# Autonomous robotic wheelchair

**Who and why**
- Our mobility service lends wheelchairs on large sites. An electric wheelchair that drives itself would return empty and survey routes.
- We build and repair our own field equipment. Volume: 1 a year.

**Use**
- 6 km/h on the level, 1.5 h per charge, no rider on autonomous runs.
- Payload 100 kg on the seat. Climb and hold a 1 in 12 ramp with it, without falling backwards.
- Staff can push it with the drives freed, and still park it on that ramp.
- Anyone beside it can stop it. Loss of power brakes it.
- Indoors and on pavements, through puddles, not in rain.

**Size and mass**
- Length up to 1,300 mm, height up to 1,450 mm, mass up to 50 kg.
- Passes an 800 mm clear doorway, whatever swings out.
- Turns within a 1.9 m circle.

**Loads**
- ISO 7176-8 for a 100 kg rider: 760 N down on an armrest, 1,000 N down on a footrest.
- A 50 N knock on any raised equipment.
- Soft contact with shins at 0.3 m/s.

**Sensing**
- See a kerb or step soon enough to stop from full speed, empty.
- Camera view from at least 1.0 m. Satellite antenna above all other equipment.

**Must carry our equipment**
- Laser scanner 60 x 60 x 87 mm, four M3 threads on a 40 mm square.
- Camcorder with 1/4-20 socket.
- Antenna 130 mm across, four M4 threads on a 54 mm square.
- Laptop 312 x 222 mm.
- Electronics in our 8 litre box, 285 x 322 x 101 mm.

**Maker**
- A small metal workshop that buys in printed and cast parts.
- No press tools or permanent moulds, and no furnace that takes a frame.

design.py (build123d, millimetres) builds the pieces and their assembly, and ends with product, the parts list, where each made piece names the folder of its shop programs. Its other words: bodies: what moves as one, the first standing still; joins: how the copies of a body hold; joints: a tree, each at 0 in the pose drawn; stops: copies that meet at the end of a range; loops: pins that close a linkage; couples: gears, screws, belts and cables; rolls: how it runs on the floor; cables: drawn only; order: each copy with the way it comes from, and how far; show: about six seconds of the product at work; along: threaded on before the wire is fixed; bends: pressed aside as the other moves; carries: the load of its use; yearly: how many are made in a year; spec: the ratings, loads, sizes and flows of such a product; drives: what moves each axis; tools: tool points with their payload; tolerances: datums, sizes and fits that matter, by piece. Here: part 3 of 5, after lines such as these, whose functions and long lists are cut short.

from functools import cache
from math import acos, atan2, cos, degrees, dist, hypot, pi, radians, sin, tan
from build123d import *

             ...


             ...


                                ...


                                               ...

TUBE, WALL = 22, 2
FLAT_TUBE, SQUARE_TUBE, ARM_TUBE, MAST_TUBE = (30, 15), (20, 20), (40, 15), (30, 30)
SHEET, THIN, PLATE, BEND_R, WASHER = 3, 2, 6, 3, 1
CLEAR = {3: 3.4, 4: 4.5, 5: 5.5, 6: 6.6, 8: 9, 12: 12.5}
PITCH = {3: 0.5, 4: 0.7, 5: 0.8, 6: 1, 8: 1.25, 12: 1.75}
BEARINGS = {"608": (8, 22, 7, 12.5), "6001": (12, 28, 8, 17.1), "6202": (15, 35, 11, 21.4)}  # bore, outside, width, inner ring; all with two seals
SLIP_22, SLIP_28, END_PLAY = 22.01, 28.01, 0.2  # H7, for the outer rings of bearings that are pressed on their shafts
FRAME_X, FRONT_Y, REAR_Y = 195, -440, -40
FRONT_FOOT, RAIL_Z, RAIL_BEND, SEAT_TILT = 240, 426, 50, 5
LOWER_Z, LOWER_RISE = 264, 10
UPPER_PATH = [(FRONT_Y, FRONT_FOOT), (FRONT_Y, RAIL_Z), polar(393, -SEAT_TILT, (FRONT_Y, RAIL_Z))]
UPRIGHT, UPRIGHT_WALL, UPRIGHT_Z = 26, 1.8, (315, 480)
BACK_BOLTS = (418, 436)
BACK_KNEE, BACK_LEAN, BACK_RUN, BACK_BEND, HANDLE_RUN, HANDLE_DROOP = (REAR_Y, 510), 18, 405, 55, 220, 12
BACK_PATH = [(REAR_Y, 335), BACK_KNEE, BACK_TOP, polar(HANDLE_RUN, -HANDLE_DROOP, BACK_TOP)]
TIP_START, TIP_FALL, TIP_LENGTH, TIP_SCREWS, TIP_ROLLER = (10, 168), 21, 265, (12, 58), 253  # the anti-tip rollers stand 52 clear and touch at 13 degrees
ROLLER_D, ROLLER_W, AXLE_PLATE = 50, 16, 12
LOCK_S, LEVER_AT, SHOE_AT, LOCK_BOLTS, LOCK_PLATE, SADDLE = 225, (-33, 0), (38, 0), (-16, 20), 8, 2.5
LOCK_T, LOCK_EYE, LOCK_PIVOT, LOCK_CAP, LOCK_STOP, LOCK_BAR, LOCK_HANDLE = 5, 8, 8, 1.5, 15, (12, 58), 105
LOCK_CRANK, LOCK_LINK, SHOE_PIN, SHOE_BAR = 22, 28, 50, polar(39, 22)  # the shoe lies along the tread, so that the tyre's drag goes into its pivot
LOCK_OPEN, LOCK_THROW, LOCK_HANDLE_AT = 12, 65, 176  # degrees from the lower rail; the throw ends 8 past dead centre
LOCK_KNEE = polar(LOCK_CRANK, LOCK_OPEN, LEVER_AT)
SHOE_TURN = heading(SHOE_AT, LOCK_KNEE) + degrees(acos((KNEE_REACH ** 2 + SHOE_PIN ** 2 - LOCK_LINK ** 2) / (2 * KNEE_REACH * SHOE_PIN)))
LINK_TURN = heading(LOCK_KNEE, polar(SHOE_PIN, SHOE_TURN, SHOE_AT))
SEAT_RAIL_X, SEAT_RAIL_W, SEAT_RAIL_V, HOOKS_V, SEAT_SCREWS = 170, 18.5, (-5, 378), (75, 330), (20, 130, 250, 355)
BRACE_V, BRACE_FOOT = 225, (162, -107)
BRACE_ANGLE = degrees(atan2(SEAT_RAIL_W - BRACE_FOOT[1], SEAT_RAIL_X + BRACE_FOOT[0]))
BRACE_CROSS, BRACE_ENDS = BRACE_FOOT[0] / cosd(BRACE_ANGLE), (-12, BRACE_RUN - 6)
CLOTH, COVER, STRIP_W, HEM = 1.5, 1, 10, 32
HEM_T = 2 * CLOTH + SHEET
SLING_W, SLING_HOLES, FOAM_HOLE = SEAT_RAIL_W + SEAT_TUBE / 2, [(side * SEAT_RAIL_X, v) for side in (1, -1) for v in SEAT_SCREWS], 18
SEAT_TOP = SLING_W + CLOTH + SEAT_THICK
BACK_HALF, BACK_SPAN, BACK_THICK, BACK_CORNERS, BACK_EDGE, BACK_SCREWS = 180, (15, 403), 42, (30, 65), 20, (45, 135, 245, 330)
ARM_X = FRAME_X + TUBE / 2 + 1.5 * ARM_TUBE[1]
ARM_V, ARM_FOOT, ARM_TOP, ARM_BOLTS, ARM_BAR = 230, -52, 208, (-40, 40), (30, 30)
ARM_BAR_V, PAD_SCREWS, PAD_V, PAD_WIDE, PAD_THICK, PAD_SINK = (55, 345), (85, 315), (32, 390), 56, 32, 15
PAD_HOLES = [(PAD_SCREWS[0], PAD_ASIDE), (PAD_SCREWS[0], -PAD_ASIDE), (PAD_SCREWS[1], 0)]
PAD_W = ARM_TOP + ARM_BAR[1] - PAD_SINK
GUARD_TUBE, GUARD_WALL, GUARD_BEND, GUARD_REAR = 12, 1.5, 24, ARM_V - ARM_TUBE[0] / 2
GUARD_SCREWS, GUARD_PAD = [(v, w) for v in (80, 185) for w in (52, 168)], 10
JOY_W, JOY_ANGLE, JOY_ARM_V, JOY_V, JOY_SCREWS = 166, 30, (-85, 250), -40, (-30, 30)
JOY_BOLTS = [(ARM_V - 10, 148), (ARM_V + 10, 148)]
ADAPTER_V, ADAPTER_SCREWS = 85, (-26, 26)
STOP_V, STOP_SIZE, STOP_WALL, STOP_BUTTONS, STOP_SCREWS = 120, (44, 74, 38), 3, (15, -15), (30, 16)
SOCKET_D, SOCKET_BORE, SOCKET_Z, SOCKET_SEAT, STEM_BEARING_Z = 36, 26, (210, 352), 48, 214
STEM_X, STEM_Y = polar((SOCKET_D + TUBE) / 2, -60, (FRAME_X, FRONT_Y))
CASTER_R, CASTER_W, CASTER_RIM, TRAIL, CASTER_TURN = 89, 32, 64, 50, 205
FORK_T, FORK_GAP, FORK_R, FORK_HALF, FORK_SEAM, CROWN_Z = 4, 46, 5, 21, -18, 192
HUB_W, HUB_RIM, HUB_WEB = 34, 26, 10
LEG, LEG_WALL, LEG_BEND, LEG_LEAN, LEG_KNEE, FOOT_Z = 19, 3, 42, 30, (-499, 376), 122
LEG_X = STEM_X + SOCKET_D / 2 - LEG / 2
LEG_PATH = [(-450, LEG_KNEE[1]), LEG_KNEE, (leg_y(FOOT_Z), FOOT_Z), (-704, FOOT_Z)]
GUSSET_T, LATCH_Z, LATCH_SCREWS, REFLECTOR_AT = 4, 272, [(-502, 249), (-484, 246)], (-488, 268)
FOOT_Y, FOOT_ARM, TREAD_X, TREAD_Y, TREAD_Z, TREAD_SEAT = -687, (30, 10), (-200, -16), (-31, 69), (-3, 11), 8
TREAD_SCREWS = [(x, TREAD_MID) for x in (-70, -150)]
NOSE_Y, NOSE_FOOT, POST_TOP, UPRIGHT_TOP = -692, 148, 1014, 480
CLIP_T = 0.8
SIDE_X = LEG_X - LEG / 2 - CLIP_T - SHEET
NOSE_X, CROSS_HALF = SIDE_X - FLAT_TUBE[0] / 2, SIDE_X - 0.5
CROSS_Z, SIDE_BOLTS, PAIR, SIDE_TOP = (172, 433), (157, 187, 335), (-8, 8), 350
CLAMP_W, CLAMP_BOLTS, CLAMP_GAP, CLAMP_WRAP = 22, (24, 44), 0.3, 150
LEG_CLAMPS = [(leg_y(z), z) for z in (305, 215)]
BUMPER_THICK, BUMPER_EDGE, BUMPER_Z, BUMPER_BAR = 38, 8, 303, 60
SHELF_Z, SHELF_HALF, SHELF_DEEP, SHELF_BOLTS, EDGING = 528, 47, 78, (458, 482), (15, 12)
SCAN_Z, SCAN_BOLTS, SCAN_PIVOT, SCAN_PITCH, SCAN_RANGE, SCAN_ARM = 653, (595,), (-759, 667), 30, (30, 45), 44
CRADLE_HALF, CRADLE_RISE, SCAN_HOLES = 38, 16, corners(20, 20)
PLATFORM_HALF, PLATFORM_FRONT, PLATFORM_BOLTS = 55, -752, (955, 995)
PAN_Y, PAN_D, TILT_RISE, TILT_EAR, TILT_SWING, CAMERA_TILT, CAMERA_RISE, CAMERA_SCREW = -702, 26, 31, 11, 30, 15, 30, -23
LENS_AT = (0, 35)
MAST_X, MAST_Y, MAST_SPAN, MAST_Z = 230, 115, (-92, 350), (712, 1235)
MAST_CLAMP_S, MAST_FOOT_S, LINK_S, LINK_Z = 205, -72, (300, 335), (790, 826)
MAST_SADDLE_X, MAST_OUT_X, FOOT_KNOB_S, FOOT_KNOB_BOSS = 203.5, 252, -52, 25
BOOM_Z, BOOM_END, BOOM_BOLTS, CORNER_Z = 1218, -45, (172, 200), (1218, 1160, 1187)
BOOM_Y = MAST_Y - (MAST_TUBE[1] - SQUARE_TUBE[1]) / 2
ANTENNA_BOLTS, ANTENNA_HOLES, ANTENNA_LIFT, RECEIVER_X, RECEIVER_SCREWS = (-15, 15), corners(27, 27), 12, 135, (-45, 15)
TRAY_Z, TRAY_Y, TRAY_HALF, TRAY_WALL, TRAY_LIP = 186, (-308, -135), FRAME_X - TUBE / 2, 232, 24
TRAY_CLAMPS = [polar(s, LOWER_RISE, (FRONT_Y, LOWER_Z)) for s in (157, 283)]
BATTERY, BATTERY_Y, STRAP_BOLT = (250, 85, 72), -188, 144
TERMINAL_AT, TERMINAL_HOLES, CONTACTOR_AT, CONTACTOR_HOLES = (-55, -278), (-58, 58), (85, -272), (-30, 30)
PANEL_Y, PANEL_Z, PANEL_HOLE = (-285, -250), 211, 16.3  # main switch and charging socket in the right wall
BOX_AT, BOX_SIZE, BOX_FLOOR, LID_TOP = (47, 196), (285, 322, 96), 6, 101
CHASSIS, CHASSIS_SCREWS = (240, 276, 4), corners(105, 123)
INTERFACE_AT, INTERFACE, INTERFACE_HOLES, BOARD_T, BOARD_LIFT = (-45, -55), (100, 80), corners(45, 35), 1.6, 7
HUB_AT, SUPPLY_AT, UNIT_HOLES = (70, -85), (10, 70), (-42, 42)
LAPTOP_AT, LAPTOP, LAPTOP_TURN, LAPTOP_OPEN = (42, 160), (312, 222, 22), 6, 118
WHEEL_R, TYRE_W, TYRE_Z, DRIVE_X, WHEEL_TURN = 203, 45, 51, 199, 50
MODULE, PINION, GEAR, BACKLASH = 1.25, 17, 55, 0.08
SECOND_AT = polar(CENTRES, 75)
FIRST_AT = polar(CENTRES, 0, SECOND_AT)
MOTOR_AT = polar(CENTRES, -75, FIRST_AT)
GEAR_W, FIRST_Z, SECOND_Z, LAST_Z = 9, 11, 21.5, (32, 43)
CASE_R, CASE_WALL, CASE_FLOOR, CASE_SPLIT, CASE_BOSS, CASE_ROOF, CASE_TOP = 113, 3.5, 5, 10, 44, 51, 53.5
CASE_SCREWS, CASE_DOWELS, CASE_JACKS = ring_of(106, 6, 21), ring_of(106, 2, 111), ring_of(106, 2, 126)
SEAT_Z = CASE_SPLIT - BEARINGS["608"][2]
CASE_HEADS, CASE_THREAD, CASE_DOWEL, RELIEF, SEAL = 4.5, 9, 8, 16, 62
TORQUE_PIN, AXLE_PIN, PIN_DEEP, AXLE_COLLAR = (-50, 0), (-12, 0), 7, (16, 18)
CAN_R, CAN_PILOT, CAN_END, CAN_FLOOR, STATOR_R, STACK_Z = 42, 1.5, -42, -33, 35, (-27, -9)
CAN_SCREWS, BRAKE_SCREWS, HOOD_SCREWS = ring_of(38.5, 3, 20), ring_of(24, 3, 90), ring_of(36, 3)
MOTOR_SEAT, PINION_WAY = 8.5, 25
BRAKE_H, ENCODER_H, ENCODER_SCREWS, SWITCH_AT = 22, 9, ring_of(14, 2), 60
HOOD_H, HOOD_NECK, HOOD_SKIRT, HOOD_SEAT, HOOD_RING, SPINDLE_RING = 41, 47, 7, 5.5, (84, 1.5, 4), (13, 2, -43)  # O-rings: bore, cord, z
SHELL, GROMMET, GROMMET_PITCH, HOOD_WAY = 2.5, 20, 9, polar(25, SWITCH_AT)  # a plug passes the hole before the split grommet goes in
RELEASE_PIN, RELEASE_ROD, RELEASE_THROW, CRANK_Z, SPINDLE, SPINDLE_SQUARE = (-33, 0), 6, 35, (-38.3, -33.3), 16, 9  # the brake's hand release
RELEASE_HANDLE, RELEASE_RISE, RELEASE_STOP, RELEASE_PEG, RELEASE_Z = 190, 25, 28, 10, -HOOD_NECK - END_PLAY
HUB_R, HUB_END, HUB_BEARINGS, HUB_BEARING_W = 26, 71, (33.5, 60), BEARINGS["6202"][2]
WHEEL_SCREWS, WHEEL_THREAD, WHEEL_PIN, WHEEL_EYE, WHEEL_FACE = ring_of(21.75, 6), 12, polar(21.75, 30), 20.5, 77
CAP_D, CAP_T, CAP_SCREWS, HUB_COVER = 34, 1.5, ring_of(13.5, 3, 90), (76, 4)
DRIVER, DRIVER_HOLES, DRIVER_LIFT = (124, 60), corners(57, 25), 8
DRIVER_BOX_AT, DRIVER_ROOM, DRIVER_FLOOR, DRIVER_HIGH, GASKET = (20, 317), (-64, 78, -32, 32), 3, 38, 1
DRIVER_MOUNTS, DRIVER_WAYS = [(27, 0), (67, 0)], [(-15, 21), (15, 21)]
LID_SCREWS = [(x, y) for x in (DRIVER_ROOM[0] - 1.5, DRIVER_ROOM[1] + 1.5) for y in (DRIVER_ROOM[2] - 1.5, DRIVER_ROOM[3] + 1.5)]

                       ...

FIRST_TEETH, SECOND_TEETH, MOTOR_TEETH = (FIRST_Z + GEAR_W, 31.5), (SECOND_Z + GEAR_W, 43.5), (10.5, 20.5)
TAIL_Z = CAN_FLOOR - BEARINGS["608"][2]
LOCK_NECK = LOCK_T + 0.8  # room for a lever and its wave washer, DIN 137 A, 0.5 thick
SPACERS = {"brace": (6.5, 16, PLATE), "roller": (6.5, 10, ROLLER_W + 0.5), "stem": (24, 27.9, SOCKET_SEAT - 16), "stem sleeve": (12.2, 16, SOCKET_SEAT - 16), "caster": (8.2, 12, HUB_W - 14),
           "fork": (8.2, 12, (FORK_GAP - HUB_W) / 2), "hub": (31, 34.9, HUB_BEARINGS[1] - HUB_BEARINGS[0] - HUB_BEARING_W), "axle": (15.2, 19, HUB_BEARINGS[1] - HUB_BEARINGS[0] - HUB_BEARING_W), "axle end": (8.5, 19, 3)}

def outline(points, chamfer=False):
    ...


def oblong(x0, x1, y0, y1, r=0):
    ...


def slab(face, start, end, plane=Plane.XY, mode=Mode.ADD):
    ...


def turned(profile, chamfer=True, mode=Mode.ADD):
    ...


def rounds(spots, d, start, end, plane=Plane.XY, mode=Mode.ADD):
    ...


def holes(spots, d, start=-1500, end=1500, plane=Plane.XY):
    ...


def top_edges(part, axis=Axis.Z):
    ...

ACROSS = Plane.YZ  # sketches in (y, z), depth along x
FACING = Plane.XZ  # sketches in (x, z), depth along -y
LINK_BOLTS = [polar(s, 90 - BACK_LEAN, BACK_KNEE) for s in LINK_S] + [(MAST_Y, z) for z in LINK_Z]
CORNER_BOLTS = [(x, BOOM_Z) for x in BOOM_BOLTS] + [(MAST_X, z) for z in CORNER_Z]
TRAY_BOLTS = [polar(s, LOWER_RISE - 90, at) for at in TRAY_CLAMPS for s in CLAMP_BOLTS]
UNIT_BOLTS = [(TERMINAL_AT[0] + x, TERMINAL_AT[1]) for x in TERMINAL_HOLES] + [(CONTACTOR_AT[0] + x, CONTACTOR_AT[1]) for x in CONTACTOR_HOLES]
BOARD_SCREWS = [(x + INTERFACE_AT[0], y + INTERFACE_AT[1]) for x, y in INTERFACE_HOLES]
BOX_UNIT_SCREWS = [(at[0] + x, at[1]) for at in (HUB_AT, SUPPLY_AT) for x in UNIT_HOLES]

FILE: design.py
def make_lock_grip():
    """It is pushed over the lever's end, which runs along x."""
    with BuildPart() as grip:
        slab(oblong(-48, 3, -10.5, 10.5, 4), -2, LOCK_T + 2)
        slab(oblong(-48, 0, -7.75, 7.75), 0.1, LOCK_T - 0.1, mode=Mode.SUBTRACT)
    return grip.part


def seam(section, at, plane=Plane.XY):
    """The joint between two shells of a case."""
    slab(Face(section.outer_wire().offset_2d(0.5), [section.outer_wire().offset_2d(-0.5)]), at, at + 0.8, plane, Mode.SUBTRACT)


def make_scanner_base():
    """Hokuyo UTM-30LX, 60 x 60 x 87."""
    with BuildPart() as base:
        slab(oblong(-30, 30, -30, 30, 4), 0, 42)
        chamfer(top_edges(base), 3)
        for side in (1, -1):
            slab(oblong(-16, 16, 15, 33, 1), side * 29.6, side * 31, ACROSS, Mode.SUBTRACT)
        holes([(0, 0)], 16, 30, 42)
        holes(SCAN_HOLES, 3, 0, 6)
    return base.part


def make_scanner_window():
    with BuildPart() as window:
        turned([(23, 42), (25, 42), (28, 68), (26, 68)])
    return window.part


def make_scanner_ring():
    with BuildPart() as ring:
        turned([(24, 68), (30, 68, 1), (30, 75, 1), (24, 75)])
        rounds(ring_of(29, 4, 45), 11, 67.5, 75)
        holes([(0, 0)], 56.1, 60, 68)
    return ring.part


def make_scanner_cap():
    with BuildPart() as cap:
        slab(oblong(-28, 28, -28, 28, 16), 75, 84)
        chamfer(top_edges(cap), 3)
        slab(oblong(-22, 22, -11, 11, 3), 84, 87)
        holes(ring_of(25, 4, 45), 5, 82, 87)
    return cap.part


def make_scanner_mirror():
    with BuildPart() as drum:
        turned([(0, 30.05), (7.95, 30.05), (7.95, 43), (19, 43), (19, 74), (0, 74)])
        slab(outline([(-20, 72), (-20, 46), (-13, 46), (13, 72)]), -12, 12, ACROSS, Mode.SUBTRACT)
    return drum.part


def make_camcorder():
    """It looks toward -y; the origin is its 1/4-20 tripod socket."""
    body = outline([(-27, 0, 6), (27, 0, 4), (27, 62, 22), (-27, 58, 24)])
    with BuildPart() as camera:
        slab(body, -86, 16, FACING)
        fillet(top_edges(camera, Axis.Y), 3)
        rounds([LENS_AT], 48, -20, 24, FACING)
        holes([LENS_AT], 38, 19, 25, FACING)
        slab(oblong(-10, 80, 4, 52, 5), 20, 33, ACROSS)  # folded screen
        slab(oblong(-2, -1, 0, 60), 32, 34, ACROSS, Mode.SUBTRACT)
        slab(oblong(-12, -2, 48, 70, 3), 55, 62)  # zoom rocker
        slab(oblong(-22, 16, 6, 46, 4), -93, -84, FACING)  # battery
        rounds([(4, y) for y in (42, 52)], 5, 55, 62)  # buttons
        slab(oblong(-16, 16, 2.5, 9, 3), 15, 17, FACING, Mode.SUBTRACT)  # microphone
        seam(body, 11, FACING)
        holes([(0, 0)], 6.35, 0, 6)
    return camera.part


def make_camcorder_lens():
    with BuildPart() as lens:
        rounds([LENS_AT], 38, 19, 22.5, FACING)
    return lens.part


def thumb_screw(d, length, head, high, lobes):
    with BuildPart() as knob:
        turned([(0, -length), (d / 2, -length, 0.5), (d / 2, 0), (0.31 * head, 0), (0.31 * head, 0.3 * high), (head / 2, 0.3 * high, 0.5), (head / 2, high, 0.12 * high), (0, high)])
        holes(ring_of(head * (0.5 + 0.9 / lobes), lobes), 2.6 * head / lobes, 0, high)
    return knob.part


def make_knurled_nut():
    with BuildPart() as part:
        turned([(2.5, 0), (5, 0), (5, 6.5), (10, 6.5, 0.3), (10, 11.5, 0.5), (2.5, 11.5)])
    return part.part


def make_antenna():
    with BuildPart() as antenna:
        turned([(0, 0), (59, 0, 10), (65, 30), (63.5, 30), (63.5, 32), (65, 32), (63, 50, 12), (0, 56)], chamfer=False)
        holes(ANTENNA_HOLES, 4, 0, 8)
    return antenna.part


def make_receiver():
    with BuildPart() as case:
        slab(oblong(-66, 66, -32, 32, 10), 0, 50)
        slab(oblong(-68, 68, -34, 34, 12), 42, 54)
        fillet(top_edges(case), 4)
        holes([(x, 0) for x in RECEIVER_SCREWS], 5, 0, 8)
    return case.part


def make_joystick_case():
    body = oblong(-30, 34, -54, 54, 12)
    with BuildPart() as case:
        slab(body, 0, 54)
        fillet(top_edges(case), 6)
        seam(body, 44)
        slab(oblong(-18, 22, 16, 42, 3), 53, 55, mode=Mode.SUBTRACT)
        slab(oblong(-28, 40, 6, 40, 2), 33.5, 35, ACROSS, Mode.SUBTRACT)
        holes([(0, v) for v in JOY_SCREWS], 4, 0, 8)
    return case.part


def make_joystick_knob():
    with BuildPart() as knob:
        turned([(0, 0), (20, 0), (20, 5), (14, 7), (14, 11), (8, 13), (5, 22), (11, 26, 3), (11, 40, 8), (0, 40)], chamfer=False)
    return knob.part


def make_attendant_control():
    """It is clamped round the right push handle, which runs along z."""
    with BuildPart() as case:
        slab(outline([(10, -22, 8), (88, -22, 12), (88, 16, 12), (10, 16, 8)]), -22, 22)
        fillet(case.edges().filter_by(Plane.XY), 4)
        rounds([(0, 0)], 34, -8, 8)
        holes([(0, 0)], TUBE)
    return case.part


def make_adapter_board():
    with BuildPart() as board:
        slab(oblong(-17, 17, -31, 31, 2), 5, 6.6)
        rounds([(0, v) for v in ADAPTER_SCREWS], 6, 0, 5)
        slab(oblong(-6, 6, -14, -2), 6.6, 8.6)
        slab(oblong(6, 16, 2, 18), 6.6, 14)
        holes([(0, v) for v in ADAPTER_SCREWS], 3.2)
    return board.part


def panel_button(head, high):
    with BuildPart() as button:
        turned([(0, -27), (7.5, -27), (7.5, -10), (8, -10), (8, 0), (9.5, 0), (9.5, 2), (head / 2 - 2, 2), (head / 2, 2.5), (head / 2, high, (high - 2.6) / 1.2), (0, high)], chamfer=False)
    return button.part


def make_charging_socket():
    with BuildPart() as socket:
        add(panel_button(19, 6))
        holes([(0, 0)], 12, -3, 6)
        rounds(ring_of(3, 4), 1.5, -3, 3)
    return socket.part


def make_storage_box():
    """Its walls are drilled for four grommets, its floor for the chassis plate."""
    x, y, high = BOX_SIZE[0] / 2 - 6, BOX_SIZE[1] / 2 - 6, BOX_SIZE[2]
    with BuildPart() as box:
        slab(oblong(-x, x, -y, y, 22), 0, high)
        slab(oblong(-x - 4, x + 4, -y - 4, y + 4, 26), high - 14, high)
        slab(oblong(2 - x, x - 2, 2 - y, y - 2, 20), BOX_FLOOR, high, mode=Mode.SUBTRACT)
        slab(oblong(8 - x, x - 8, 8 - y, y - 8, 14), 0, BOX_FLOOR - 2, mode=Mode.SUBTRACT)
        holes(CHASSIS_SCREWS, CLEAR[4])
        for side, v, w in BOX_WAYS:
            holes([(v, w)], 22, 0, side * BOX_SIZE[0], ACROSS)
    return box.part


def make_storage_lid():
    x, y, high = BOX_SIZE[0] / 2, BOX_SIZE[1] / 2, BOX_SIZE[2]
    with BuildPart() as lid:
        slab(oblong(-x, x, -y, y, 28), high - 16.5, LID_TOP)
        fillet(top_edges(lid), 3)
        slab(oblong(1.8 - x, x - 1.8, 1.8 - y, y - 1.8, 26.2), high - 14.1, high, mode=Mode.SUBTRACT)
        slab(oblong(2.5 - x, x - 2.5, 2.5 - y, y - 2.5, 25.5), 0, high - 14, mode=Mode.SUBTRACT)
    return lid.part


def flanged_unit(length, wide, high, screws, d):
    """A cased unit with a foot at each end."""
    with BuildPart() as unit:
        slab(oblong(screws[0] - 6, screws[1] + 6, -wide / 2, wide / 2, 3), 0, 2.5)
        slab(oblong(-length / 2, length / 2, -wide / 2, wide / 2, 2), 0, high)
        holes([(x, 0) for x in screws], CLEAR[d])
    return unit.part


def make_terminal_block():
    with BuildPart() as block:
        add(flanged_unit(100, 30, 22, TERMINAL_HOLES, 4))
        for x in range(-40, 41, 16):
            slab(oblong(x - 5, x + 5, -3, 3, 1), 22, 36)  # blade fuses
    return block.part


def make_converter():
    with BuildPart() as case:
        slab(oblong(-22, 22, -52, 52, 2), 0, 82)
        for w in range(12, 72, 10):
            slab(oblong(-40, 10, w, w + 4, 2), 21, 23, ACROSS, Mode.SUBTRACT)
        slab(oblong(-8, 23, -40, 40), 72, 83, mode=Mode.SUBTRACT)
    return case.part


def make_battery():
    with BuildPart() as pack:
        slab(oblong(-BATTERY[0] / 2, BATTERY[0] / 2, -BATTERY[1] / 2, BATTERY[1] / 2, 8), 0, BATTERY[2])
        fillet(top_edges(pack), 5)
    return pack.part


def make_laptop_base():
    x, y, high = LAPTOP[0] / 2, LAPTOP[1] / 2, LAPTOP[2]
    with BuildPart() as base:
        slab(oblong(-x, x, -y, y, 6), 0, high)
        chamfer(top_edges(base), 1.5)
        seam(oblong(-x, x, -y, y, 6), high - 8)
        slab(oblong(70, 94, 6, 11, 2), y - 1.5, y, FACING, Mode.SUBTRACT)  # slide of the lid's latch
        slab(oblong(-142, 142, -32, 90, 2), high - 3, high, mode=Mode.SUBTRACT)
        slab(oblong(-42, 22, -96, -56, 2), high - 0.8, high, mode=Mode.SUBTRACT)
        slab(oblong(-42, 22, -52, -36, 2), high - 0.8, high, mode=Mode.SUBTRACT)
        with Locations((0, 38.5, high - 1.5)):
            with GridLocations(18.8, 19.6, 15, 5):
                Box(15.5, 16, 3)
        with Locations(*[(at, -21, high - 1.5) for at in (-131, -110, -89, -68, 55, 74, 93, 112, 131)]):
            Box(16, 16, 3)
        slab(oblong(-56, 43, -29, -13), high - 3, high)
        for side in (1, -1):  # hinge knuckles
            slab(outline([(y - 11.8, high - 1), (y - 4.2, high - 1), (y - 4.2, high + 9.3, 3.7), (y - 11.8, high + 9.3, 3.7)]), side * 130, side * 142, ACROSS)
    return base.part


def make_laptop_pointer():
    with BuildPart() as pointer:
        turned([(0, -3), (1.5, -3), (1.5, 0), (4, 0), (4, 2.5, 2), (0, 2.5)], chamfer=False)
    return pointer.part


def make_laptop_lid():
    """Its hinge is the x axis; the screen faces -z."""
    x = LAPTOP[0] / 2
    with BuildPart() as lid:
        slab(oblong(-x, x, -LAPTOP[1] - 8, -4, 6), 0, 8)
        slab(oblong(13 - x, x - 13, 5 - LAPTOP[1], -30), 0, 2.5, mode=Mode.SUBTRACT)
        for side in (1, -1):
            rounds([(0, 3)], 11, side * 105, side * 130, ACROSS)
            slab(oblong(side * 96, side * 104, -LAPTOP[1] - 4, -LAPTOP[1] - 2), -4, 0)  # latch hooks
    return lid.part


def make_laptop_screen():
    x = LAPTOP[0] / 2
    with BuildPart() as screen:
        slab(oblong(14.5 - x, x - 14.5, 6.5 - LAPTOP[1], -31.5), 1.5, 2.5)
    return screen.part


# ======================================================================== where the copies stand
X, Y, Z = Vector(1, 0, 0), Vector(0, 1, 0), Vector(0, 0, 1)
HANDS = (1, -1)  # left, right
BOX_WAYS = [(-1, -118, 45), (-1, 60, 45), (1, 105, 50), (1, 60, 50)]  # side, v, w of the grommets
PLACES = {}
# The screw and the depth of box tube that each sleeve is for.
SLEEVED = {"Brace foot": (6, SQUARE_TUBE[1]), "Brace pivot": (6, SQUARE_TUBE[1]), "Anti-tip": (5, FLAT_TUBE[1]), "Roller": (6, FLAT_TUBE[1]), "Arm post": (6, ARM_TUBE[1]), "Arm block": (6, ARM_TUBE[1]),
           "Joystick arm": (5, ARM_TUBE[1]), "Mast clamp": (6, MAST_TUBE[0]), "Mast socket": (5, MAST_TUBE[0]), "Mast link": (5, MAST_TUBE[0]), "Mast corner": (5, MAST_TUBE[1]),
           "Mast arm": (5, SQUARE_TUBE[0]), "Antenna plate": (5, SQUARE_TUBE[1]), "Receiver": (5, SQUARE_TUBE[1])}


def aim(origin, z, x=None):
    return Plane(origin, x_dir=x, z_dir=z).location


def side_on(x, thick=0):
    """For pieces drawn as (y, z): the left and the right copy."""
    return [Pos(x, 0, 0) * ACROSS.location, Pos(-x - thick, 0, 0) * ACROSS.location]


def at_lock(x, thick):
    return [side * Pos(FRONT_Y, LOWER_Z) * Rot(0, 0, LOWER_RISE) * Pos(LOCK_S, 0) for side in side_on(x, thick)]


def at(name, *places):
    PLACES.setdefault(name, []).extend(places)


def on(frames, name, *places):
    at(name, *[frame * place for frame in frames for place in places])


def bolted(name, frame, points, way, grip=None):
    """Screws whose heads bear at the points and look along way; with a grip, each has a nut."""
    at(name + " screw", *[frame * aim(p, way) for p in points])
    if grip:
        at(name + " nut", *[frame * aim(Vector(p) - way * grip, -way) for p in points])


def sleeves(name, tubes, points, way):
    """Sleeves in box tubes, at points on a tube's axis; they go in from the side that way names."""
    on(tubes, name + " sleeve", *[aim(Vector(p) - way * (SLEEVED[name][1] / 2 - WALL), way) for p in points])


def bearing(frames, name, *places):
    for ring in (" inner ring", " outer ring"):
        on(frames, name + ring, *places)


def meshing(phase, count, toward, other):
    """The turn of a gear that lies toward this angle from one with that phase."""
    return toward + 180 + 180 / other - (phase - toward) * count / other


HOME = Location()
SEAT = Pos(0, FRONT_Y, RAIL_Z) * Rot(-SEAT_TILT, 0, 0)
BACK = Pos(0, *BACK_KNEE) * Rot(-BACK_LEAN, 0, 0)
FRAMES = side_on(FRAME_X)
DRIVES = [aim((hand * DRIVE_X, 0, WHEEL_R), X * hand, -Y) for hand in HANDS]
WHEELS = [drive * Rot(0, 0, WHEEL_TURN) for drive in DRIVES]
SECOND_TURN = meshing(WHEEL_TURN, GEAR, 75, PINION)
FIRST_TURN = meshing(SECOND_TURN, GEAR, 0, PINION)
MOTOR_TURN = meshing(FIRST_TURN, GEAR, -75, PINION)
SECONDS, FIRSTS, ROTORS = ([drive * Pos(*centre) * Rot(0, 0, turn) for drive in DRIVES] for centre, turn in ((SECOND_AT, SECOND_TURN), (FIRST_AT, FIRST_TURN), (MOTOR_AT, MOTOR_TURN)))
MOTORS = [drive * Pos(*MOTOR_AT) for drive in DRIVES]
STEMS = [Pos(hand * STEM_X, STEM_Y, 0) * Rot(0, 0, CASTER_TURN) for hand in HANDS]
CASTERS = [stem * aim((0, TRAIL, CASTER_R), X, Y) for stem in STEMS]
ROLLERS = [aim((hand * (DRIVE_X - AXLE_PLATE), *polar(TIP_ROLLER, -TIP_FALL, TIP_START)), X * hand) for hand in HANDS]
LOCK_X = FRAME_X + TUBE / 2
LEVER_X = LOCK_X + LOCK_PLATE
LEVERS, SHOES, LINKS = ([lock * Pos(*pivot) * Rot(0, 0, turn) for lock in at_lock(x, LOCK_T)] for x, pivot, turn in ((LEVER_X, LEVER_AT, 0), (LEVER_X, SHOE_AT, SHOE_TURN), (LEVER_X + LOCK_T, LOCK_KNEE, LINK_TURN)))
HOODS = [motor * Pos(0, 0, CAN_END) for motor in MOTORS]
RELEASES = [side * Pos(-MOTOR_AT[0], WHEEL_R) for side in side_on(DRIVE_X + CAN_END + RELEASE_Z - LOCK_T, LOCK_T)]
DRIVERS = [aim((hand * (DRIVE_X - AXLE_PLATE), *DRIVER_BOX_AT), -X * hand, -Z) for hand in HANDS]
FEET = [Pos(hand * LEG_X, FOOT_Y, FOOT_Z) for hand in HANDS]
CRADLE = Pos(0, *SCAN_PIVOT) * Rot(SCAN_PITCH, 0, 0)
SCANNER = CRADLE * Pos(0, SCAN_ARM / 2, CRADLE_RISE)
PLATFORM_Z = POST_TOP + BEND_R + SHEET
PAN = Pos(0, PAN_Y, PLATFORM_Z)
TILT = PAN * Pos(0, 0, TILT_RISE) * Rot(CAMERA_TILT, 0, 0)
CAMERA = TILT * Pos(0, CAMERA_SCREW, CAMERA_RISE)
BOOM = Pos(0, BOOM_Y, BOOM_Z + SQUARE_TUBE[1] / 2)
BOX = SEAT * Pos(*BOX_AT, SEAT_TOP)
CHASSIS_TOP = BOX * Pos(0, 0, BOX_FLOOR + CHASSIS[2])
COMPUTER = SEAT * Pos(*LAPTOP_AT, SEAT_TOP + LID_TOP) * Rot(0, 0, LAPTOP_TURN)
STOP = SEAT * Pos(-ARM_X, STOP_V, PAD_W + PAD_THICK)
LEFT_STOP = SEAT * Pos(ARM_X, STOP_V, PAD_W + PAD_THICK) * Rot(0, 0, 180)  # its lead leaves to the rear
JOY_SHELF = SEAT * Pos(-ARM_X - ARM_TUBE[1] / 2 - JOY_ANGLE / 2, 0, JOY_W)
TRAY_FLOOR = Pos(0, 0, TRAY_Z + THIN)
HANDLES = [aim((hand * FRAME_X, *BACK_PATH[-1]), (0, cosd(HANDLE_DROOP), -sind(HANDLE_DROOP)), X) for hand in HANDS]

# side frames, brace and back tubes
at("Upper rail", *FRAMES)
on(FRAMES, "Lower rail", Pos(FRONT_Y, LOWER_Z) * Rot(0, 0, LOWER_RISE))
at("Back tube", *FRAMES)
at("Axle plate", *side_on(DRIVE_X - AXLE_PLATE, AXLE_PLATE))
at("Push grip", *HANDLES)
at("Attendant control", HANDLES[1] * Pos(0, 0, -126) * Rot(0, 0, 4))
for hand in HANDS:
    out = X * hand
    at("Rear upright", Pos(hand * FRAME_X, REAR_Y, UPRIGHT_Z[0]))
    at("Caster socket", aim((hand * STEM_X, STEM_Y, SOCKET_Z[0]), Z, out))
    at("Brace lug", SEAT * aim((hand * BRACE_FOOT[0], BRACE_V, BRACE_FOOT[1]), -Y * hand, out))
    at("Seat hook", *[SEAT * aim((hand * FRAME_X, v, 0), -Y * hand, out) for v in HOOKS_V])
    at("Arm block", SEAT * aim((hand * (ARM_X - ARM_TUBE[1]), ARM_V, 0), Z, Y * hand))
    at("Seat rail", SEAT * aim((hand * SEAT_RAIL_X, 0, SEAT_RAIL_W), Z, Y))
    at("Brace arm", SEAT * aim((-hand * BRACE_FOOT[0], BRACE_V + hand * (PLATE + SQUARE_TUBE[1]) / 2, BRACE_FOOT[1]), -Y * hand, (hand * cosd(BRACE_ANGLE), 0, sind(BRACE_ANGLE))))
    bolted("Brace foot", SEAT, [(-hand * BRACE_FOOT[0], BRACE_V + hand * (PLATE / 2 + SQUARE_TUBE[1]), BRACE_FOOT[1])], Y * hand, PLATE + SQUARE_TUBE[1])
    at("Anti-tip bar", Pos(hand * (DRIVE_X - AXLE_PLATE - FLAT_TUBE[1] / 2), *TIP_START) * ACROSS.location * Rot(0, 0, -TIP_FALL) * Rot(90 - 90 * hand, 0, 0))
    bolted("Anti-tip", HOME, [(hand * (DRIVE_X - AXLE_PLATE - FLAT_TUBE[1]), *polar(s, -TIP_FALL, TIP_START)) for s in TIP_SCREWS], -out)
CROSSING_W = BRACE_FOOT[1] + BRACE_CROSS * sind(BRACE_ANGLE)
sleeves("Brace foot", PLACES["Brace arm"], [(0, 0, 0)], -Z)
sleeves("Brace pivot", PLACES["Brace arm"], [(BRACE_CROSS, 0, 0)], -Z)
sleeves("Anti-tip", PLACES["Anti-tip bar"], [(s, 0, 0) for s in TIP_SCREWS], -Z)
sleeves("Roller", PLACES["Anti-tip bar"], [(TIP_ROLLER, 0, 0)], -Z)

sleeves("Arm block", PLACES["Arm block"], [(0, 0, w) for w in ARM_BOLTS], Y)
at("Brace spacer", SEAT * aim((0, BRACE_V - PLATE / 2, CROSSING_W), Y))
bolted("Brace pivot", SEAT, [(0, BRACE_V - PLATE / 2 - SQUARE_TUBE[1], CROSSING_W)], -Y, PLATE + 2 * SQUARE_TUBE[1])
bolted("Back tube", HOME, [(-FRAME_X - UPRIGHT / 2, REAR_Y, z) for z in BACK_BOLTS], -X, UPRIGHT)
at("Roller bush", *ROLLERS)
on(ROLLERS, "Anti-tip roller", Pos(0, 0, 0.25))
on(ROLLERS, "Roller washer", Pos(0, 0, SPACERS["roller"][2]))
for roller in ROLLERS:
    bolted("Roller", roller, [(0, 0, SPACERS["roller"][2] + 1.6)], Z, SPACERS["roller"][2] + 1.6 + FLAT_TUBE[1])

at("Lock plate", *[lock * aim((0, 0, 0), Z * hand, X) for hand, lock in zip(HANDS, at_lock(LOCK_X, 0))])
at("Lock lever", *LEVERS)
on(LEVERS, "Lock grip", Rot(0, 0, LOCK_HANDLE_AT) * Pos(LOCK_HANDLE, 0))
at("Lock shoe", *SHOES)
at("Lock link", *LINKS)
on(at_lock(LEVER_X + 1, LOCK_BAR[1]), "Lock bar", Pos(*SHOE_AT) * Rot(0, 0, SHOE_TURN) * Pos(*SHOE_BAR))
LOCK_PINS = [(LEVER_AT, LOCK_PLATE), (SHOE_AT, LOCK_PLATE), (LOCK_KNEE, LOCK_PLATE + LOCK_T), (polar(SHOE_PIN, SHOE_TURN, SHOE_AT), LOCK_PLATE + LOCK_T)]
for hand, lock in zip(HANDS, at_lock(LOCK_X, 0)):
    on([lock], "Lock plate washer", *[aim((s, 0, -hand * TUBE), -Z * hand, X) for s in LOCK_BOLTS])
    bolted("Lock plate", lock, [(s, 0, -hand * (TUBE + SADDLE)) for s in LOCK_BOLTS], -Z * hand)
    on([lock], "Lock bush", *[aim((*p, hand * z), Z * hand) for p, z in LOCK_PINS])
    on([lock], "Lock wave washer", *[aim((*p, hand * (z + LOCK_T)), Z * hand) for p, z in LOCK_PINS])
    bolted("Lock pivot", lock, [(*p, hand * (z + LOCK_NECK + LOCK_CAP)) for p, z in LOCK_PINS], Z * hand)
    bolted("Lock stop", lock, [(*polar(LOCK_STOP, 180, LEVER_AT), hand * LOCK_PLATE)], Z * hand)

# upholstery and armrests
at("Seat sling", SEAT * Pos(0, 0, SLING_W))
BACK_SLING = BACK * aim((0, TUBE / 2, 0), Y, -X)
at("Back sling", BACK_SLING)
for part in ("foam", "cover"):
    at("Seat " + part, SEAT * Pos(0, 0, SLING_W + CLOTH))
    at("Back " + part, BACK * Pos(0, TUBE / 2, 0) * FACING.location)
PANEL_X = ARM_X - GUARD_TUBE / 2 - THIN
on([SEAT], "Guard loop", *side_on(ARM_X))
on([SEAT], "Guard panel", *side_on(PANEL_X, THIN))
on([SEAT], "Guard pad", *side_on(PANEL_X - GUARD_PAD, GUARD_PAD))
for hand in HANDS:
    at("Seat hem", SEAT * aim((hand * SEAT_RAIL_X, 0, SLING_W + CLOTH + HEM_T * (hand < 0)), Z * hand, X * hand))
    at("Seat strip", SEAT * Pos(hand * SEAT_RAIL_X, 0, SLING_W + 2 * CLOTH))
    bolted("Seat sling", SEAT, [(hand * SEAT_RAIL_X, v, SLING_W + CLOTH + HEM_T) for v in SEAT_SCREWS], Z)
    at("Back strip", BACK_SLING * Pos(-hand * FRAME_X, 0, CLOTH))
    bolted("Back sling", BACK_SLING, [(-hand * FRAME_X, s, HEM_T) for s in BACK_SCREWS], Z)
    at("Arm post", SEAT * aim((hand * ARM_X, ARM_V, 0), Z, Y * hand))
    at("Arm bar", SEAT * aim((hand * ARM_X, 0, ARM_TOP + ARM_BAR[1] / 2), Z, Y))
    at("Arm pad", SEAT * aim((hand * ARM_X, 0, PAD_W), Z, Y))
    bolted("Arm pad", SEAT, [(hand * (ARM_X + x), v, PAD_W + PAD_SINK - WALL) for v, x in PAD_HOLES if x >= 0], -Z)
    bolted("Guard", SEAT, [(hand * PANEL_X, *p) for p in GUARD_SCREWS], -X * hand)
    bolted("Arm post", SEAT, [(hand * (ARM_X + ARM_TUBE[1] / 2), ARM_V, w) for w in ARM_BOLTS], X * hand, 2 * ARM_TUBE[1])
sleeves("Arm post", PLACES["Arm post"], [(0, 0, w) for w in ARM_BOLTS], -Y)
sleeves("Joystick arm", PLACES["Arm post"][1:], [(v - ARM_V, 0, w) for v, w in JOY_BOLTS], Y)
at("Joystick arm", SEAT * aim((-ARM_X - ARM_TUBE[1] / 2, 0, JOY_W), Y, -Z))
bolted("Joystick arm", SEAT, [(-ARM_X - ARM_TUBE[1] / 2 - SHEET, *p) for p in JOY_BOLTS], -X, SHEET + ARM_TUBE[1])
at("Joystick case", JOY_SHELF * Pos(0, JOY_V, 0))
at("Joystick knob", JOY_SHELF * Pos(2, JOY_V - 12, 54))
bolted("Joystick", JOY_SHELF, [(0, JOY_V + v, -SHEET) for v in JOY_SCREWS], -Z)
at("Joystick adapter", JOY_SHELF * Pos(0, ADAPTER_V, 0))
bolted("Adapter", JOY_SHELF, [(0, ADAPTER_V + v, 6.6) for v in ADAPTER_SCREWS], Z)
at("Stop base", STOP, LEFT_STOP)
at("Stop box", STOP)
at("Left stop box", LEFT_STOP)
on([STOP, LEFT_STOP], "Emergency stop button", Pos(0, STOP_BUTTONS[0], STOP_SIZE[2]))
at("Start button", STOP * Pos(0, STOP_BUTTONS[1], STOP_SIZE[2]))
at("Button nut", *[STOP * aim((0, v, STOP_SIZE[2] - STOP_WALL), -Z) for v in STOP_BUTTONS], LEFT_STOP * aim((0, STOP_BUTTONS[0], STOP_SIZE[2] - STOP_WALL), -Z))
for hand in HANDS:
    for stop in (STOP, LEFT_STOP):
        bolted("Stop box", stop, [(hand * STOP_SIZE[0] / 2, side * STOP_SCREWS[0], STOP_SCREWS[1]) for side in HANDS], X * hand)

# leg rests and casters
at("Leg tube", *side_on(LEG_X))
at("Leg gusset", *side_on(LEG_X + LEG / 2, GUSSET_T))
on(STEMS, "Leg plug", Pos(0, 0, SOCKET_Z[1]))
at("Left footplate", FEET[0])
at("Right footplate", FEET[1])
GUSSET_X = LEG_X + LEG / 2 + GUSSET_T
at("Latch plate", *side_on(GUSSET_X, THIN))
on(side_on(GUSSET_X, THIN), "Reflector", Pos(*REFLECTOR_AT))
for hand, foot in zip(HANDS, FEET):
    bolted("Latch", HOME, [(hand * GUSSET_X, STEM_Y, LATCH_Z)], X * hand)
    bolted("Latch plate", HOME, [(hand * (GUSSET_X + THIN), *p) for p in LATCH_SCREWS], X * hand)
    at("Foot arm", foot * aim((0, 0, 0), Z * hand, X * hand))
    bolted("Footplate", foot, [(hand * x, y, TREAD_SEAT) for x, y in TREAD_SCREWS], Z)
on(STEMS, "Fork crown", Pos(0, 0, CROWN_Z))
on(STEMS, "Fork leg", *[Pos(0, 0, CROWN_Z) * side for side in side_on(FORK_GAP / 2, FORK_T)])
on(STEMS, "Caster stem", Pos(0, 0, CROWN_Z + FORK_T))
on(STEMS, "Fork nut", aim((0, 0, CROWN_Z), -Z))
bearing(STEMS, "Stem bearing", Pos(0, 0, STEM_BEARING_Z), Pos(0, 0, STEM_BEARING_Z + SOCKET_SEAT - 8))
on(STEMS, "Socket circlip", Pos(0, 0, STEM_BEARING_Z))
on(STEMS, "Socket spacer", Pos(0, 0, STEM_BEARING_Z + 8))
on(STEMS, "Stem sleeve", Pos(0, 0, STEM_BEARING_Z + 8))
on(STEMS, "Stem nut", Pos(0, 0, STEM_BEARING_Z + SOCKET_SEAT))
at("Caster hub", *CASTERS)
at("Caster tyre", *CASTERS)
bearing(CASTERS, "Caster bearing", Pos(0, 0, HUB_W / 2 - 7), aim((0, 0, 7 - HUB_W / 2), -Z))
on(CASTERS, "Caster sleeve", Pos(0, 0, 7 - HUB_W / 2))
on(CASTERS, "Fork spacer", Pos(0, 0, HUB_W / 2), aim((0, 0, -HUB_W / 2), -Z))
for caster in CASTERS:
    bolted("Caster axle", caster, [(0, 0, -FORK_GAP / 2 - FORK_T)], -Z, FORK_GAP + 2 * FORK_T)

# hub drives
for name in ("Back plate", "Gear cover", "Axle"):
    at(name, *DRIVES)
on(DRIVES, "Torque pin", aim((*TORQUE_PIN, PIN_DEEP), -Z))
on(DRIVES, "Axle dowel", Pos(*AXLE_PIN, CASE_SPLIT - 6))
on(DRIVES, "Case dowel", *[Pos(*p, CASE_SPLIT - 6) for p in CASE_DOWELS])
on(DRIVES, "Axle nut washer", aim((0, 0, -AXLE_PLATE), -Z))
on(DRIVES, "Axle nut", aim((0, 0, -AXLE_PLATE - 2.5), -Z))
on(DRIVES, "Shaft seal", Pos(0, 0, CASE_BOSS))
bearing(DRIVES, "Hub bearing", *[Pos(0, 0, z) for z in HUB_BEARINGS])
on(DRIVES, "Hub spacer", Pos(0, 0, HUB_BEARINGS[0] + HUB_BEARING_W))
on(DRIVES, "Axle sleeve", Pos(0, 0, HUB_BEARINGS[0] + HUB_BEARING_W))
on(DRIVES, "Axle washer", Pos(0, 0, HUB_END))
for name, shafts, span in (("First", FIRSTS, FIRST_TEETH), ("Second", SECONDS, SECOND_TEETH)):
    at(name + " pinion", *shafts)
    on(shafts, "Gear wheel", Pos(0, 0, span[0] - GEAR_W))
    on(shafts, "Gear key", Pos(0, 0, key_middle(span)))
    bearing(shafts, "Plate bearing", Pos(0, 0, SEAT_Z))
    bearing(shafts, "Cover bearing", Pos(0, 0, CASE_BOSS - END_PLAY))
at("Motor shaft", *ROTORS)
at("Motor rotor", *ROTORS)
bearing(ROTORS, "Pinion bearing", Pos(0, 0, MOTOR_SEAT - BEARINGS["6001"][2]))
bearing(ROTORS, "Tail bearing", Pos(0, 0, TAIL_Z))
on(ROTORS, "Brake disc", Pos(0, 0, CAN_END))
on(ROTORS, "Encoder magnet", Pos(0, 0, CAN_END - BRAKE_H))
at("Motor can", *MOTORS)
at("Motor stator", *MOTORS)
on(MOTORS, "Lead bush", Pos(STATOR_R + 0.3, 0, 0) * ACROSS.location)
for name in ("Brake", "Brake release", "Brake hood", "Release crank"):
    at(name, *HOODS)
on(HOODS, "Hood seal", Pos(0, 0, HOOD_RING[2]))
on(HOODS, "Spindle seal", Pos(0, 0, SPINDLE_RING[2]))
on(HOODS, "Hood grommet", aim((*HOOD_WAY, -HOOD_H), -Z, (*HOOD_WAY, 0)))
on(HOODS, "Release washer", aim((0, 0, RELEASE_Z - LOCK_T), -Z))
at("Release lever", *RELEASES)
on(RELEASES, "Release grip", Rot(0, 0, RELEASE_RISE) * Pos(RELEASE_HANDLE, 0))
on(MOTORS, "Encoder", Pos(0, 0, CAN_END - BRAKE_H))
at("Hub gear", *WHEELS)
at("Wheel", *WHEELS)
on(WHEELS, "Tyre", Pos(0, 0, TYRE_Z))
on(WHEELS, "Inner tube", Pos(0, 0, TYRE_Z))
on(WHEELS, "Hub cover", Pos(0, 0, WHEEL_FACE))
on(WHEELS, "Hub cap", Pos(0, 0, WHEEL_FACE + HUB_COVER[1]))
on(WHEELS, "Wheel dowel", Pos(*WHEEL_PIN, HUB_END - 7))
for drive, motor, wheel in zip(DRIVES, MOTORS, WHEELS):
    bolted("Case", drive, [(*p, CASE_HEADS) for p in CASE_SCREWS], -Z)
    bolted("Axle end", drive, [(0, 0, HUB_END + SPACERS["axle end"][2])], Z)
    bolted("Motor", motor, [(*p, CASE_FLOOR) for p in CAN_SCREWS], Z)
    bolted("Brake", motor, [(*p, CAN_END - BRAKE_H) for p in BRAKE_SCREWS], -Z)
    bolted("Encoder", motor, [(*p, CAN_END - BRAKE_H - 3) for p in ENCODER_SCREWS], -Z)
    bolted("Hood", motor, [(*p, CAN_END - HOOD_SEAT) for p in HOOD_SCREWS], -Z)
    bolted("Crank", motor, [(*RELEASE_PIN, CAN_END + CRANK_Z[0] + THIN)], -Z)
    bolted("Release", motor, [(0, 0, CAN_END + RELEASE_Z - LOCK_T - WASHER)], -Z)
    bolted("Wheel", wheel, [(*p, WHEEL_FACE) for p in WHEEL_SCREWS], Z)
    bolted("Hub cap", wheel, [(*p, WHEEL_FACE + HUB_COVER[1] + CAP_T) for p in CAP_SCREWS], Z)

# driver boxes
at("Driver box", *DRIVERS)
on(DRIVERS, "Driver board", Pos(0, 0, DRIVER_LIFT))
on(DRIVERS, "Driver gasket", Pos(0, 0, DRIVER_HIGH))
on(DRIVERS, "Driver lid", Pos(0, 0, DRIVER_HIGH + 0.8 * GASKET))
for hand, box in zip(HANDS, DRIVERS):
    for name, way in zip(("Sensor grommet", "Power grommet"), DRIVER_WAYS[::-hand]):
        at(name, box * aim((DRIVER_ROOM[1] + SHELL, *way), X, Z))
    bolted("Driver box", box, [(*p, DRIVER_FLOOR) for p in DRIVER_MOUNTS], Z)
    bolted("Driver", box, [(*p, DRIVER_LIFT + BOARD_T) for p in DRIVER_HOLES], Z)
    bolted("Driver lid", box, [(*p, DRIVER_HIGH + 0.8 * GASKET + THIN) for p in LID_SCREWS], Z)

# front subframe
NOSE_MID, NOSE_BACK = NOSE_Y + FLAT_TUBE[1] / 2, NOSE_Y + FLAT_TUBE[1]
at("Side plate", *side_on(SIDE_X, SHEET))
at("Front upright", *[Pos(hand * NOSE_X, NOSE_MID, 0) for hand in HANDS])
at("Cross rail", *[Pos(0, NOSE_BACK + SQUARE_TUBE[0] / 2, z) for z in CROSS_Z])
at("Sensor post", Pos(0, NOSE_MID, 0))
bolted("Cross rail", HOME, [(middle + x, NOSE_Y, z) for z in CROSS_Z for middle in (NOSE_X, 0, -NOSE_X) for x in PAIR], -Y, FLAT_TUBE[1] + SQUARE_TUBE[0])
for hand in HANDS:
    face = hand * (SIDE_X + SHEET)
    bolted("Side plate", HOME, [(face, NOSE_MID, z) for z in SIDE_BOLTS], X * hand, SHEET + FLAT_TUBE[0])
    at("Leg clamp", *[aim((face, *p), Vector(0, sind(LEG_LEAN), cosd(LEG_LEAN)) * -hand, X * hand) for p in LEG_CLAMPS])
    bolted("Leg clamp", HOME, [(face + hand * (CLAMP_GAP + 2 * CLIP_T), *polar(s, 180 - LEG_LEAN, p)) for p in LEG_CLAMPS for s in CLAMP_BOLTS], X * hand, CLAMP_GAP + 2 * CLIP_T + SHEET)
    at("Tray clamp", *[aim((hand * TRAY_HALF, *p), Vector(0, cosd(LOWER_RISE), sind(LOWER_RISE)) * hand, X * hand) for p in TRAY_CLAMPS])
    bolted("Tray clamp", HOME, [(hand * (TRAY_HALF + CLAMP_GAP + THIN), *p) for p in TRAY_BOLTS], X * hand, CLAMP_GAP + 2 * THIN)
    at("Pitch wave washer", *[CRADLE * aim((hand * (CRADLE_HALF + SHEET), y, 0), X * hand) for y in (0, SCAN_ARM)])
    bolted("Pitch", CRADLE, [(hand * (CRADLE_HALF + SHEET + 0.5), y, 0) for y in (0, SCAN_ARM)], X * hand, 2 * SHEET + 0.5)
at("Bumper frame", Pos(0, NOSE_Y, 0) * FACING.location)
at("Bumper bar", Pos(0, NOSE_Y - BUMPER_THICK, BUMPER_Z + 8))
at("Shelf", Pos(0, NOSE_Y, SHELF_Z))
at("Shelf edging", Pos(0, NOSE_Y, SHELF_Z))
at("Scanner bracket", Pos(0, NOSE_Y, SCAN_Z))
bolted("Post", HOME, [(x, NOSE_Y - SHEET, z) for z in SHELF_BOLTS + SCAN_BOLTS for x in PAIR] + [(0, NOSE_Y, z) for z in PLATFORM_BOLTS], -Y, SHEET + FLAT_TUBE[1])
at("Scanner cradle", CRADLE)
for part in ("base", "window", "ring", "cap", "mirror", "pad"):
    at("Scanner " + part, SCANNER)
bolted("Scanner", SCANNER, [(*p, -SHEET) for p in SCAN_HOLES], -Z)
at("Camera platform", Pos(0, NOSE_BACK, PLATFORM_Z))
at("Pan post", PAN)
at("Pan wave washer", PAN * aim((0, 0, -SHEET), -Z))
bolted("Pan", PAN, [(0, 0, -SHEET - 0.5)], -Z)
at("Tilt block", TILT)
bolted("Tilt", TILT, [(-PAN_D / 2, 0, 0)], -X, PAN_D / 2 + 10)
at("Camcorder", CAMERA)
at("Camcorder lens", CAMERA)
bolted("Camera", CAMERA, [(0, 0, -5)], -Z)

# mast
MAST_OUTER, MAST_FRONT = MAST_X + MAST_TUBE[0] / 2, MAST_Y - MAST_TUBE[1] / 2
at("Lower mast", BACK * Pos(MAST_X, 0, 0))
at("Upper mast", Pos(MAST_X, MAST_Y, 0))
at("Mast arm", Pos(0, BOOM_Y, BOOM_Z))
at("Mast link", Pos(MAST_OUTER, 0, 0) * ACROSS.location)
at("Mast corner", Pos(0, MAST_FRONT, 0) * FACING.location)
at("Mast clamp", BACK * Pos(0, 0, MAST_CLAMP_S))
at("Mast foot", HOME)
bolted("Mast foot", HOME, [(MAST_OUT_X, REAR_Y, z) for z in BACK_BOLTS], X, MAST_OUT_X - FRAME_X + UPRIGHT / 2)
bolted("Mast clamp", BACK, [(FRAME_X - TUBE / 2, 0, MAST_CLAMP_S)], -X, MAST_OUT_X - FRAME_X + TUBE / 2)
bolted("Mast socket", BACK, [(MAST_OUT_X, 0, MAST_FOOT_S)], X, MAST_OUT_X - MAST_SADDLE_X)
at("Mast link washer", *[aim((MAST_OUTER + PLATE, *p), X) for p in LINK_BOLTS[:3]])
bolted("Mast link", HOME, [(MAST_OUTER + PLATE + WASHER, *p) for p in LINK_BOLTS[:3]], X, WASHER + PLATE + MAST_TUBE[0])
bolted("Mast knob", HOME, [(MAST_OUTER + PLATE, *LINK_BOLTS[3])], X, PLATE + MAST_TUBE[0])
bolted("Mast corner", HOME, [(x, MAST_FRONT - PLATE, z) for x, z in CORNER_BOLTS[2:4]], -Y, PLATE + MAST_TUBE[1])
bolted("Corner knob", HOME, [(MAST_X, MAST_FRONT - PLATE, CORNER_Z[2])], -Y, PLATE + MAST_TUBE[1])
at("Foot knob insert", BACK * aim((MAST_X, -FOOT_KNOB_BOSS, FOOT_KNOB_S), -Y))
bolted("Foot knob", BACK, [(MAST_X, -MAST_TUBE[1] / 2 - 16, FOOT_KNOB_S)], -Y)
bolted("Mast arm", HOME, [(x, MAST_FRONT - PLATE, z) for x, z in CORNER_BOLTS[:2]], -Y, PLATE + SQUARE_TUBE[0])
sleeves("Mast clamp", PLACES["Lower mast"], [(0, 0, MAST_CLAMP_S)], -X)
sleeves("Mast socket", PLACES["Lower mast"], [(0, 0, MAST_FOOT_S)], -X)
sleeves("Mast link", [HOME], [(MAST_X, *p) for p in LINK_BOLTS], -X)
sleeves("Mast corner", PLACES["Upper mast"], [(0, 0, z) for z in CORNER_Z], Y)
sleeves("Mast arm", PLACES["Mast arm"], [(x, 0, 0) for x in BOOM_BOLTS], Y)
sleeves("Antenna plate", PLACES["Mast arm"], [(x, 0, 0) for x in ANTENNA_BOLTS], -Z)
sleeves("Receiver", PLACES["Mast arm"], [(RECEIVER_X + x, 0, 0) for x in RECEIVER_SCREWS], -Z)
at("Antenna plate", BOOM)
bolted("Antenna plate", BOOM, [(x, 0, SHEET) for x in ANTENNA_BOLTS], Z, SHEET + SQUARE_TUBE[1])
on([BOOM], "Antenna spacer", *[Pos(*p, SHEET) for p in ANTENNA_HOLES])
at("Satellite antenna", BOOM * Pos(0, 0, SHEET + ANTENNA_LIFT))
bolted("Antenna", BOOM, [(*p, 0) for p in ANTENNA_HOLES], -Z)
at("Satellite receiver", BOOM * Pos(RECEIVER_X, 0, 0))
bolted("Receiver", BOOM, [(RECEIVER_X + x, 0, -SQUARE_TUBE[1]) for x in RECEIVER_SCREWS], -Z)

# plugs in the open ends of tubes
on(FRAMES, "Frame plug", aim((*UPPER_PATH[0], 0), -Y))
on(PLACES["Leg tube"], "Leg tube plug", aim((*LEG_PATH[0], 0), X), aim((*LEG_PATH[-1], 0), -X))
for name, tube, ends in (("Seat rail plug", "Seat rail", SEAT_RAIL_V), ("Arm bar plug", "Arm bar", ARM_BAR_V), ("Anti-tip plug", "Anti-tip bar", (0, TIP_LENGTH))):
    on(PLACES[tube], name, aim((ends[0], 0, 0), -X, Y), aim((ends[1], 0, 0), X, Y))
on(PLACES["Brace arm"], "Brace plug", aim((BRACE_ENDS[0], 0, 0), -X, Y))
on(PLACES["Arm post"], "Arm post plug", aim((0, 0, ARM_FOOT), -Z, X))
on(PLACES["Arm block"], "Arm block plug", aim((0, 0, ARM_FOOT), -Z, X), Pos(0, 0, -ARM_FOOT))
on(PLACES["Lower mast"], "Mast plug", Pos(0, 0, MAST_SPAN[1]))
on(PLACES["Upper mast"], "Mast lead plug", aim((0, 0, MAST_Z[0]), -Z, Y), Pos(0, 0, MAST_Z[1]))
on(PLACES["Mast arm"], "Mast arm plug", aim((BOOM_END, 0, 0), -X, Y))

# cable ties
RAIL_TIES = (138, 304)
on(PLACES["Lower rail"][:1], "Rail tie", *[aim((s, 0, 0), X, -Z) for s in RAIL_TIES])
at("Back tube tie", *[BACK * Pos(hand * FRAME_X, 0, 348) for hand in HANDS])
at("Mast arm tie", aim((48, BOOM_Y, BOOM_Z), X, -Z))
at("Mast tie", Pos(MAST_X, MAST_Y, 1136) * Rot(0, 0, 90))

# tray, electronics box and laptop
at("Tray", HOME)
at("Battery", TRAY_FLOOR * Pos(0, BATTERY_Y, 0))
at("Battery strap", TRAY_FLOOR * Pos(0, BATTERY_Y, 0))
bolted("Strap", TRAY_FLOOR, [(hand * STRAP_BOLT, BATTERY_Y, THIN) for hand in HANDS], Z, 2 * THIN)
at("Fuse block", TRAY_FLOOR * Pos(*TERMINAL_AT))
at("Contactor", TRAY_FLOOR * Pos(*CONTACTOR_AT))
bolted("Tray unit", TRAY_FLOOR, [(*p, 2.5) for p in UNIT_BOLTS], Z, 2.5 + THIN)
for name, y in zip(("Main switch", "Charging socket"), PANEL_Y):
    at(name, aim((-TRAY_HALF, y, PANEL_Z), -X))
    at("Panel nut", aim((THIN - TRAY_HALF, y, PANEL_Z), X))
at("Electronics box", BOX)
at("Box lid", BOX)
at("Box grommet", *[BOX * aim((side * (BOX_SIZE[0] / 2 - 8), v, w), X * side) for side, v, w in BOX_WAYS])
at("Chassis plate", BOX * Pos(0, 0, BOX_FLOOR))
bolted("Chassis", BOX, [(*p, BOX_FLOOR - 2) for p in CHASSIS_SCREWS], -Z)
on([CHASSIS_TOP], "Board spacer", *[Pos(*p) for p in BOARD_SCREWS])
at("Interface board", CHASSIS_TOP * Pos(*INTERFACE_AT, BOARD_LIFT))
bolted("Interface", CHASSIS_TOP, [(*p, BOARD_LIFT + BOARD_T) for p in BOARD_SCREWS], Z)
at("USB hub", CHASSIS_TOP * Pos(*HUB_AT))
at("Five volt converter", CHASSIS_TOP * Pos(*SUPPLY_AT))
bolted("Box unit", CHASSIS_TOP, [(*p, 2.5) for p in BOX_UNIT_SCREWS], Z)
at("Twelve volt converter", SEAT * Pos(-146, 62, SEAT_TOP))
at("Laptop base", COMPUTER)
at("Laptop pointer", COMPUTER * Pos(-9.4, 9.1, LAPTOP[2]))
for part in ("lid", "screen"):
    at("Laptop " + part, COMPUTER * Pos(0, LAPTOP[1] / 2 - 8, LAPTOP[2] + 5.5) * Rot(-LAPTOP_OPEN, 0, 0) * Pos(0, 0, -3))


def copies(name, shape):
    return [place * shape for place in PLACES[name]]


# ======================================================================== the product
def made(material, finish, *names):
    return {n: {"folder": n.lower().replace(" ", "_").replace("-", "_"), "material": material, "finish": finish} for n in names}


def standard(size, *names):
    return {n: {"bought": size, **({"finish": "zinc steel"} if n.endswith("screw") else {})} for n in names}


def bought(name, finish, material, grams, threads=None):
    return {"bought": name, "finish": finish, "material": material, "grams": grams, **({"threads": threads} if threads else {})}


def female(d, spots, start, end):
    return [{"male": False, "d": d, "pitch": PITCH[d], "from": [*p, start], "to": [*p, end]} for p in spots]


MOTOR, BRAKE = "frameless brushless motor 70 x 18, 24 V 120 W", "spring-applied brake with latching hand release and release switch (1 NC, 2 A), 1 N m, 24 V 7 W"
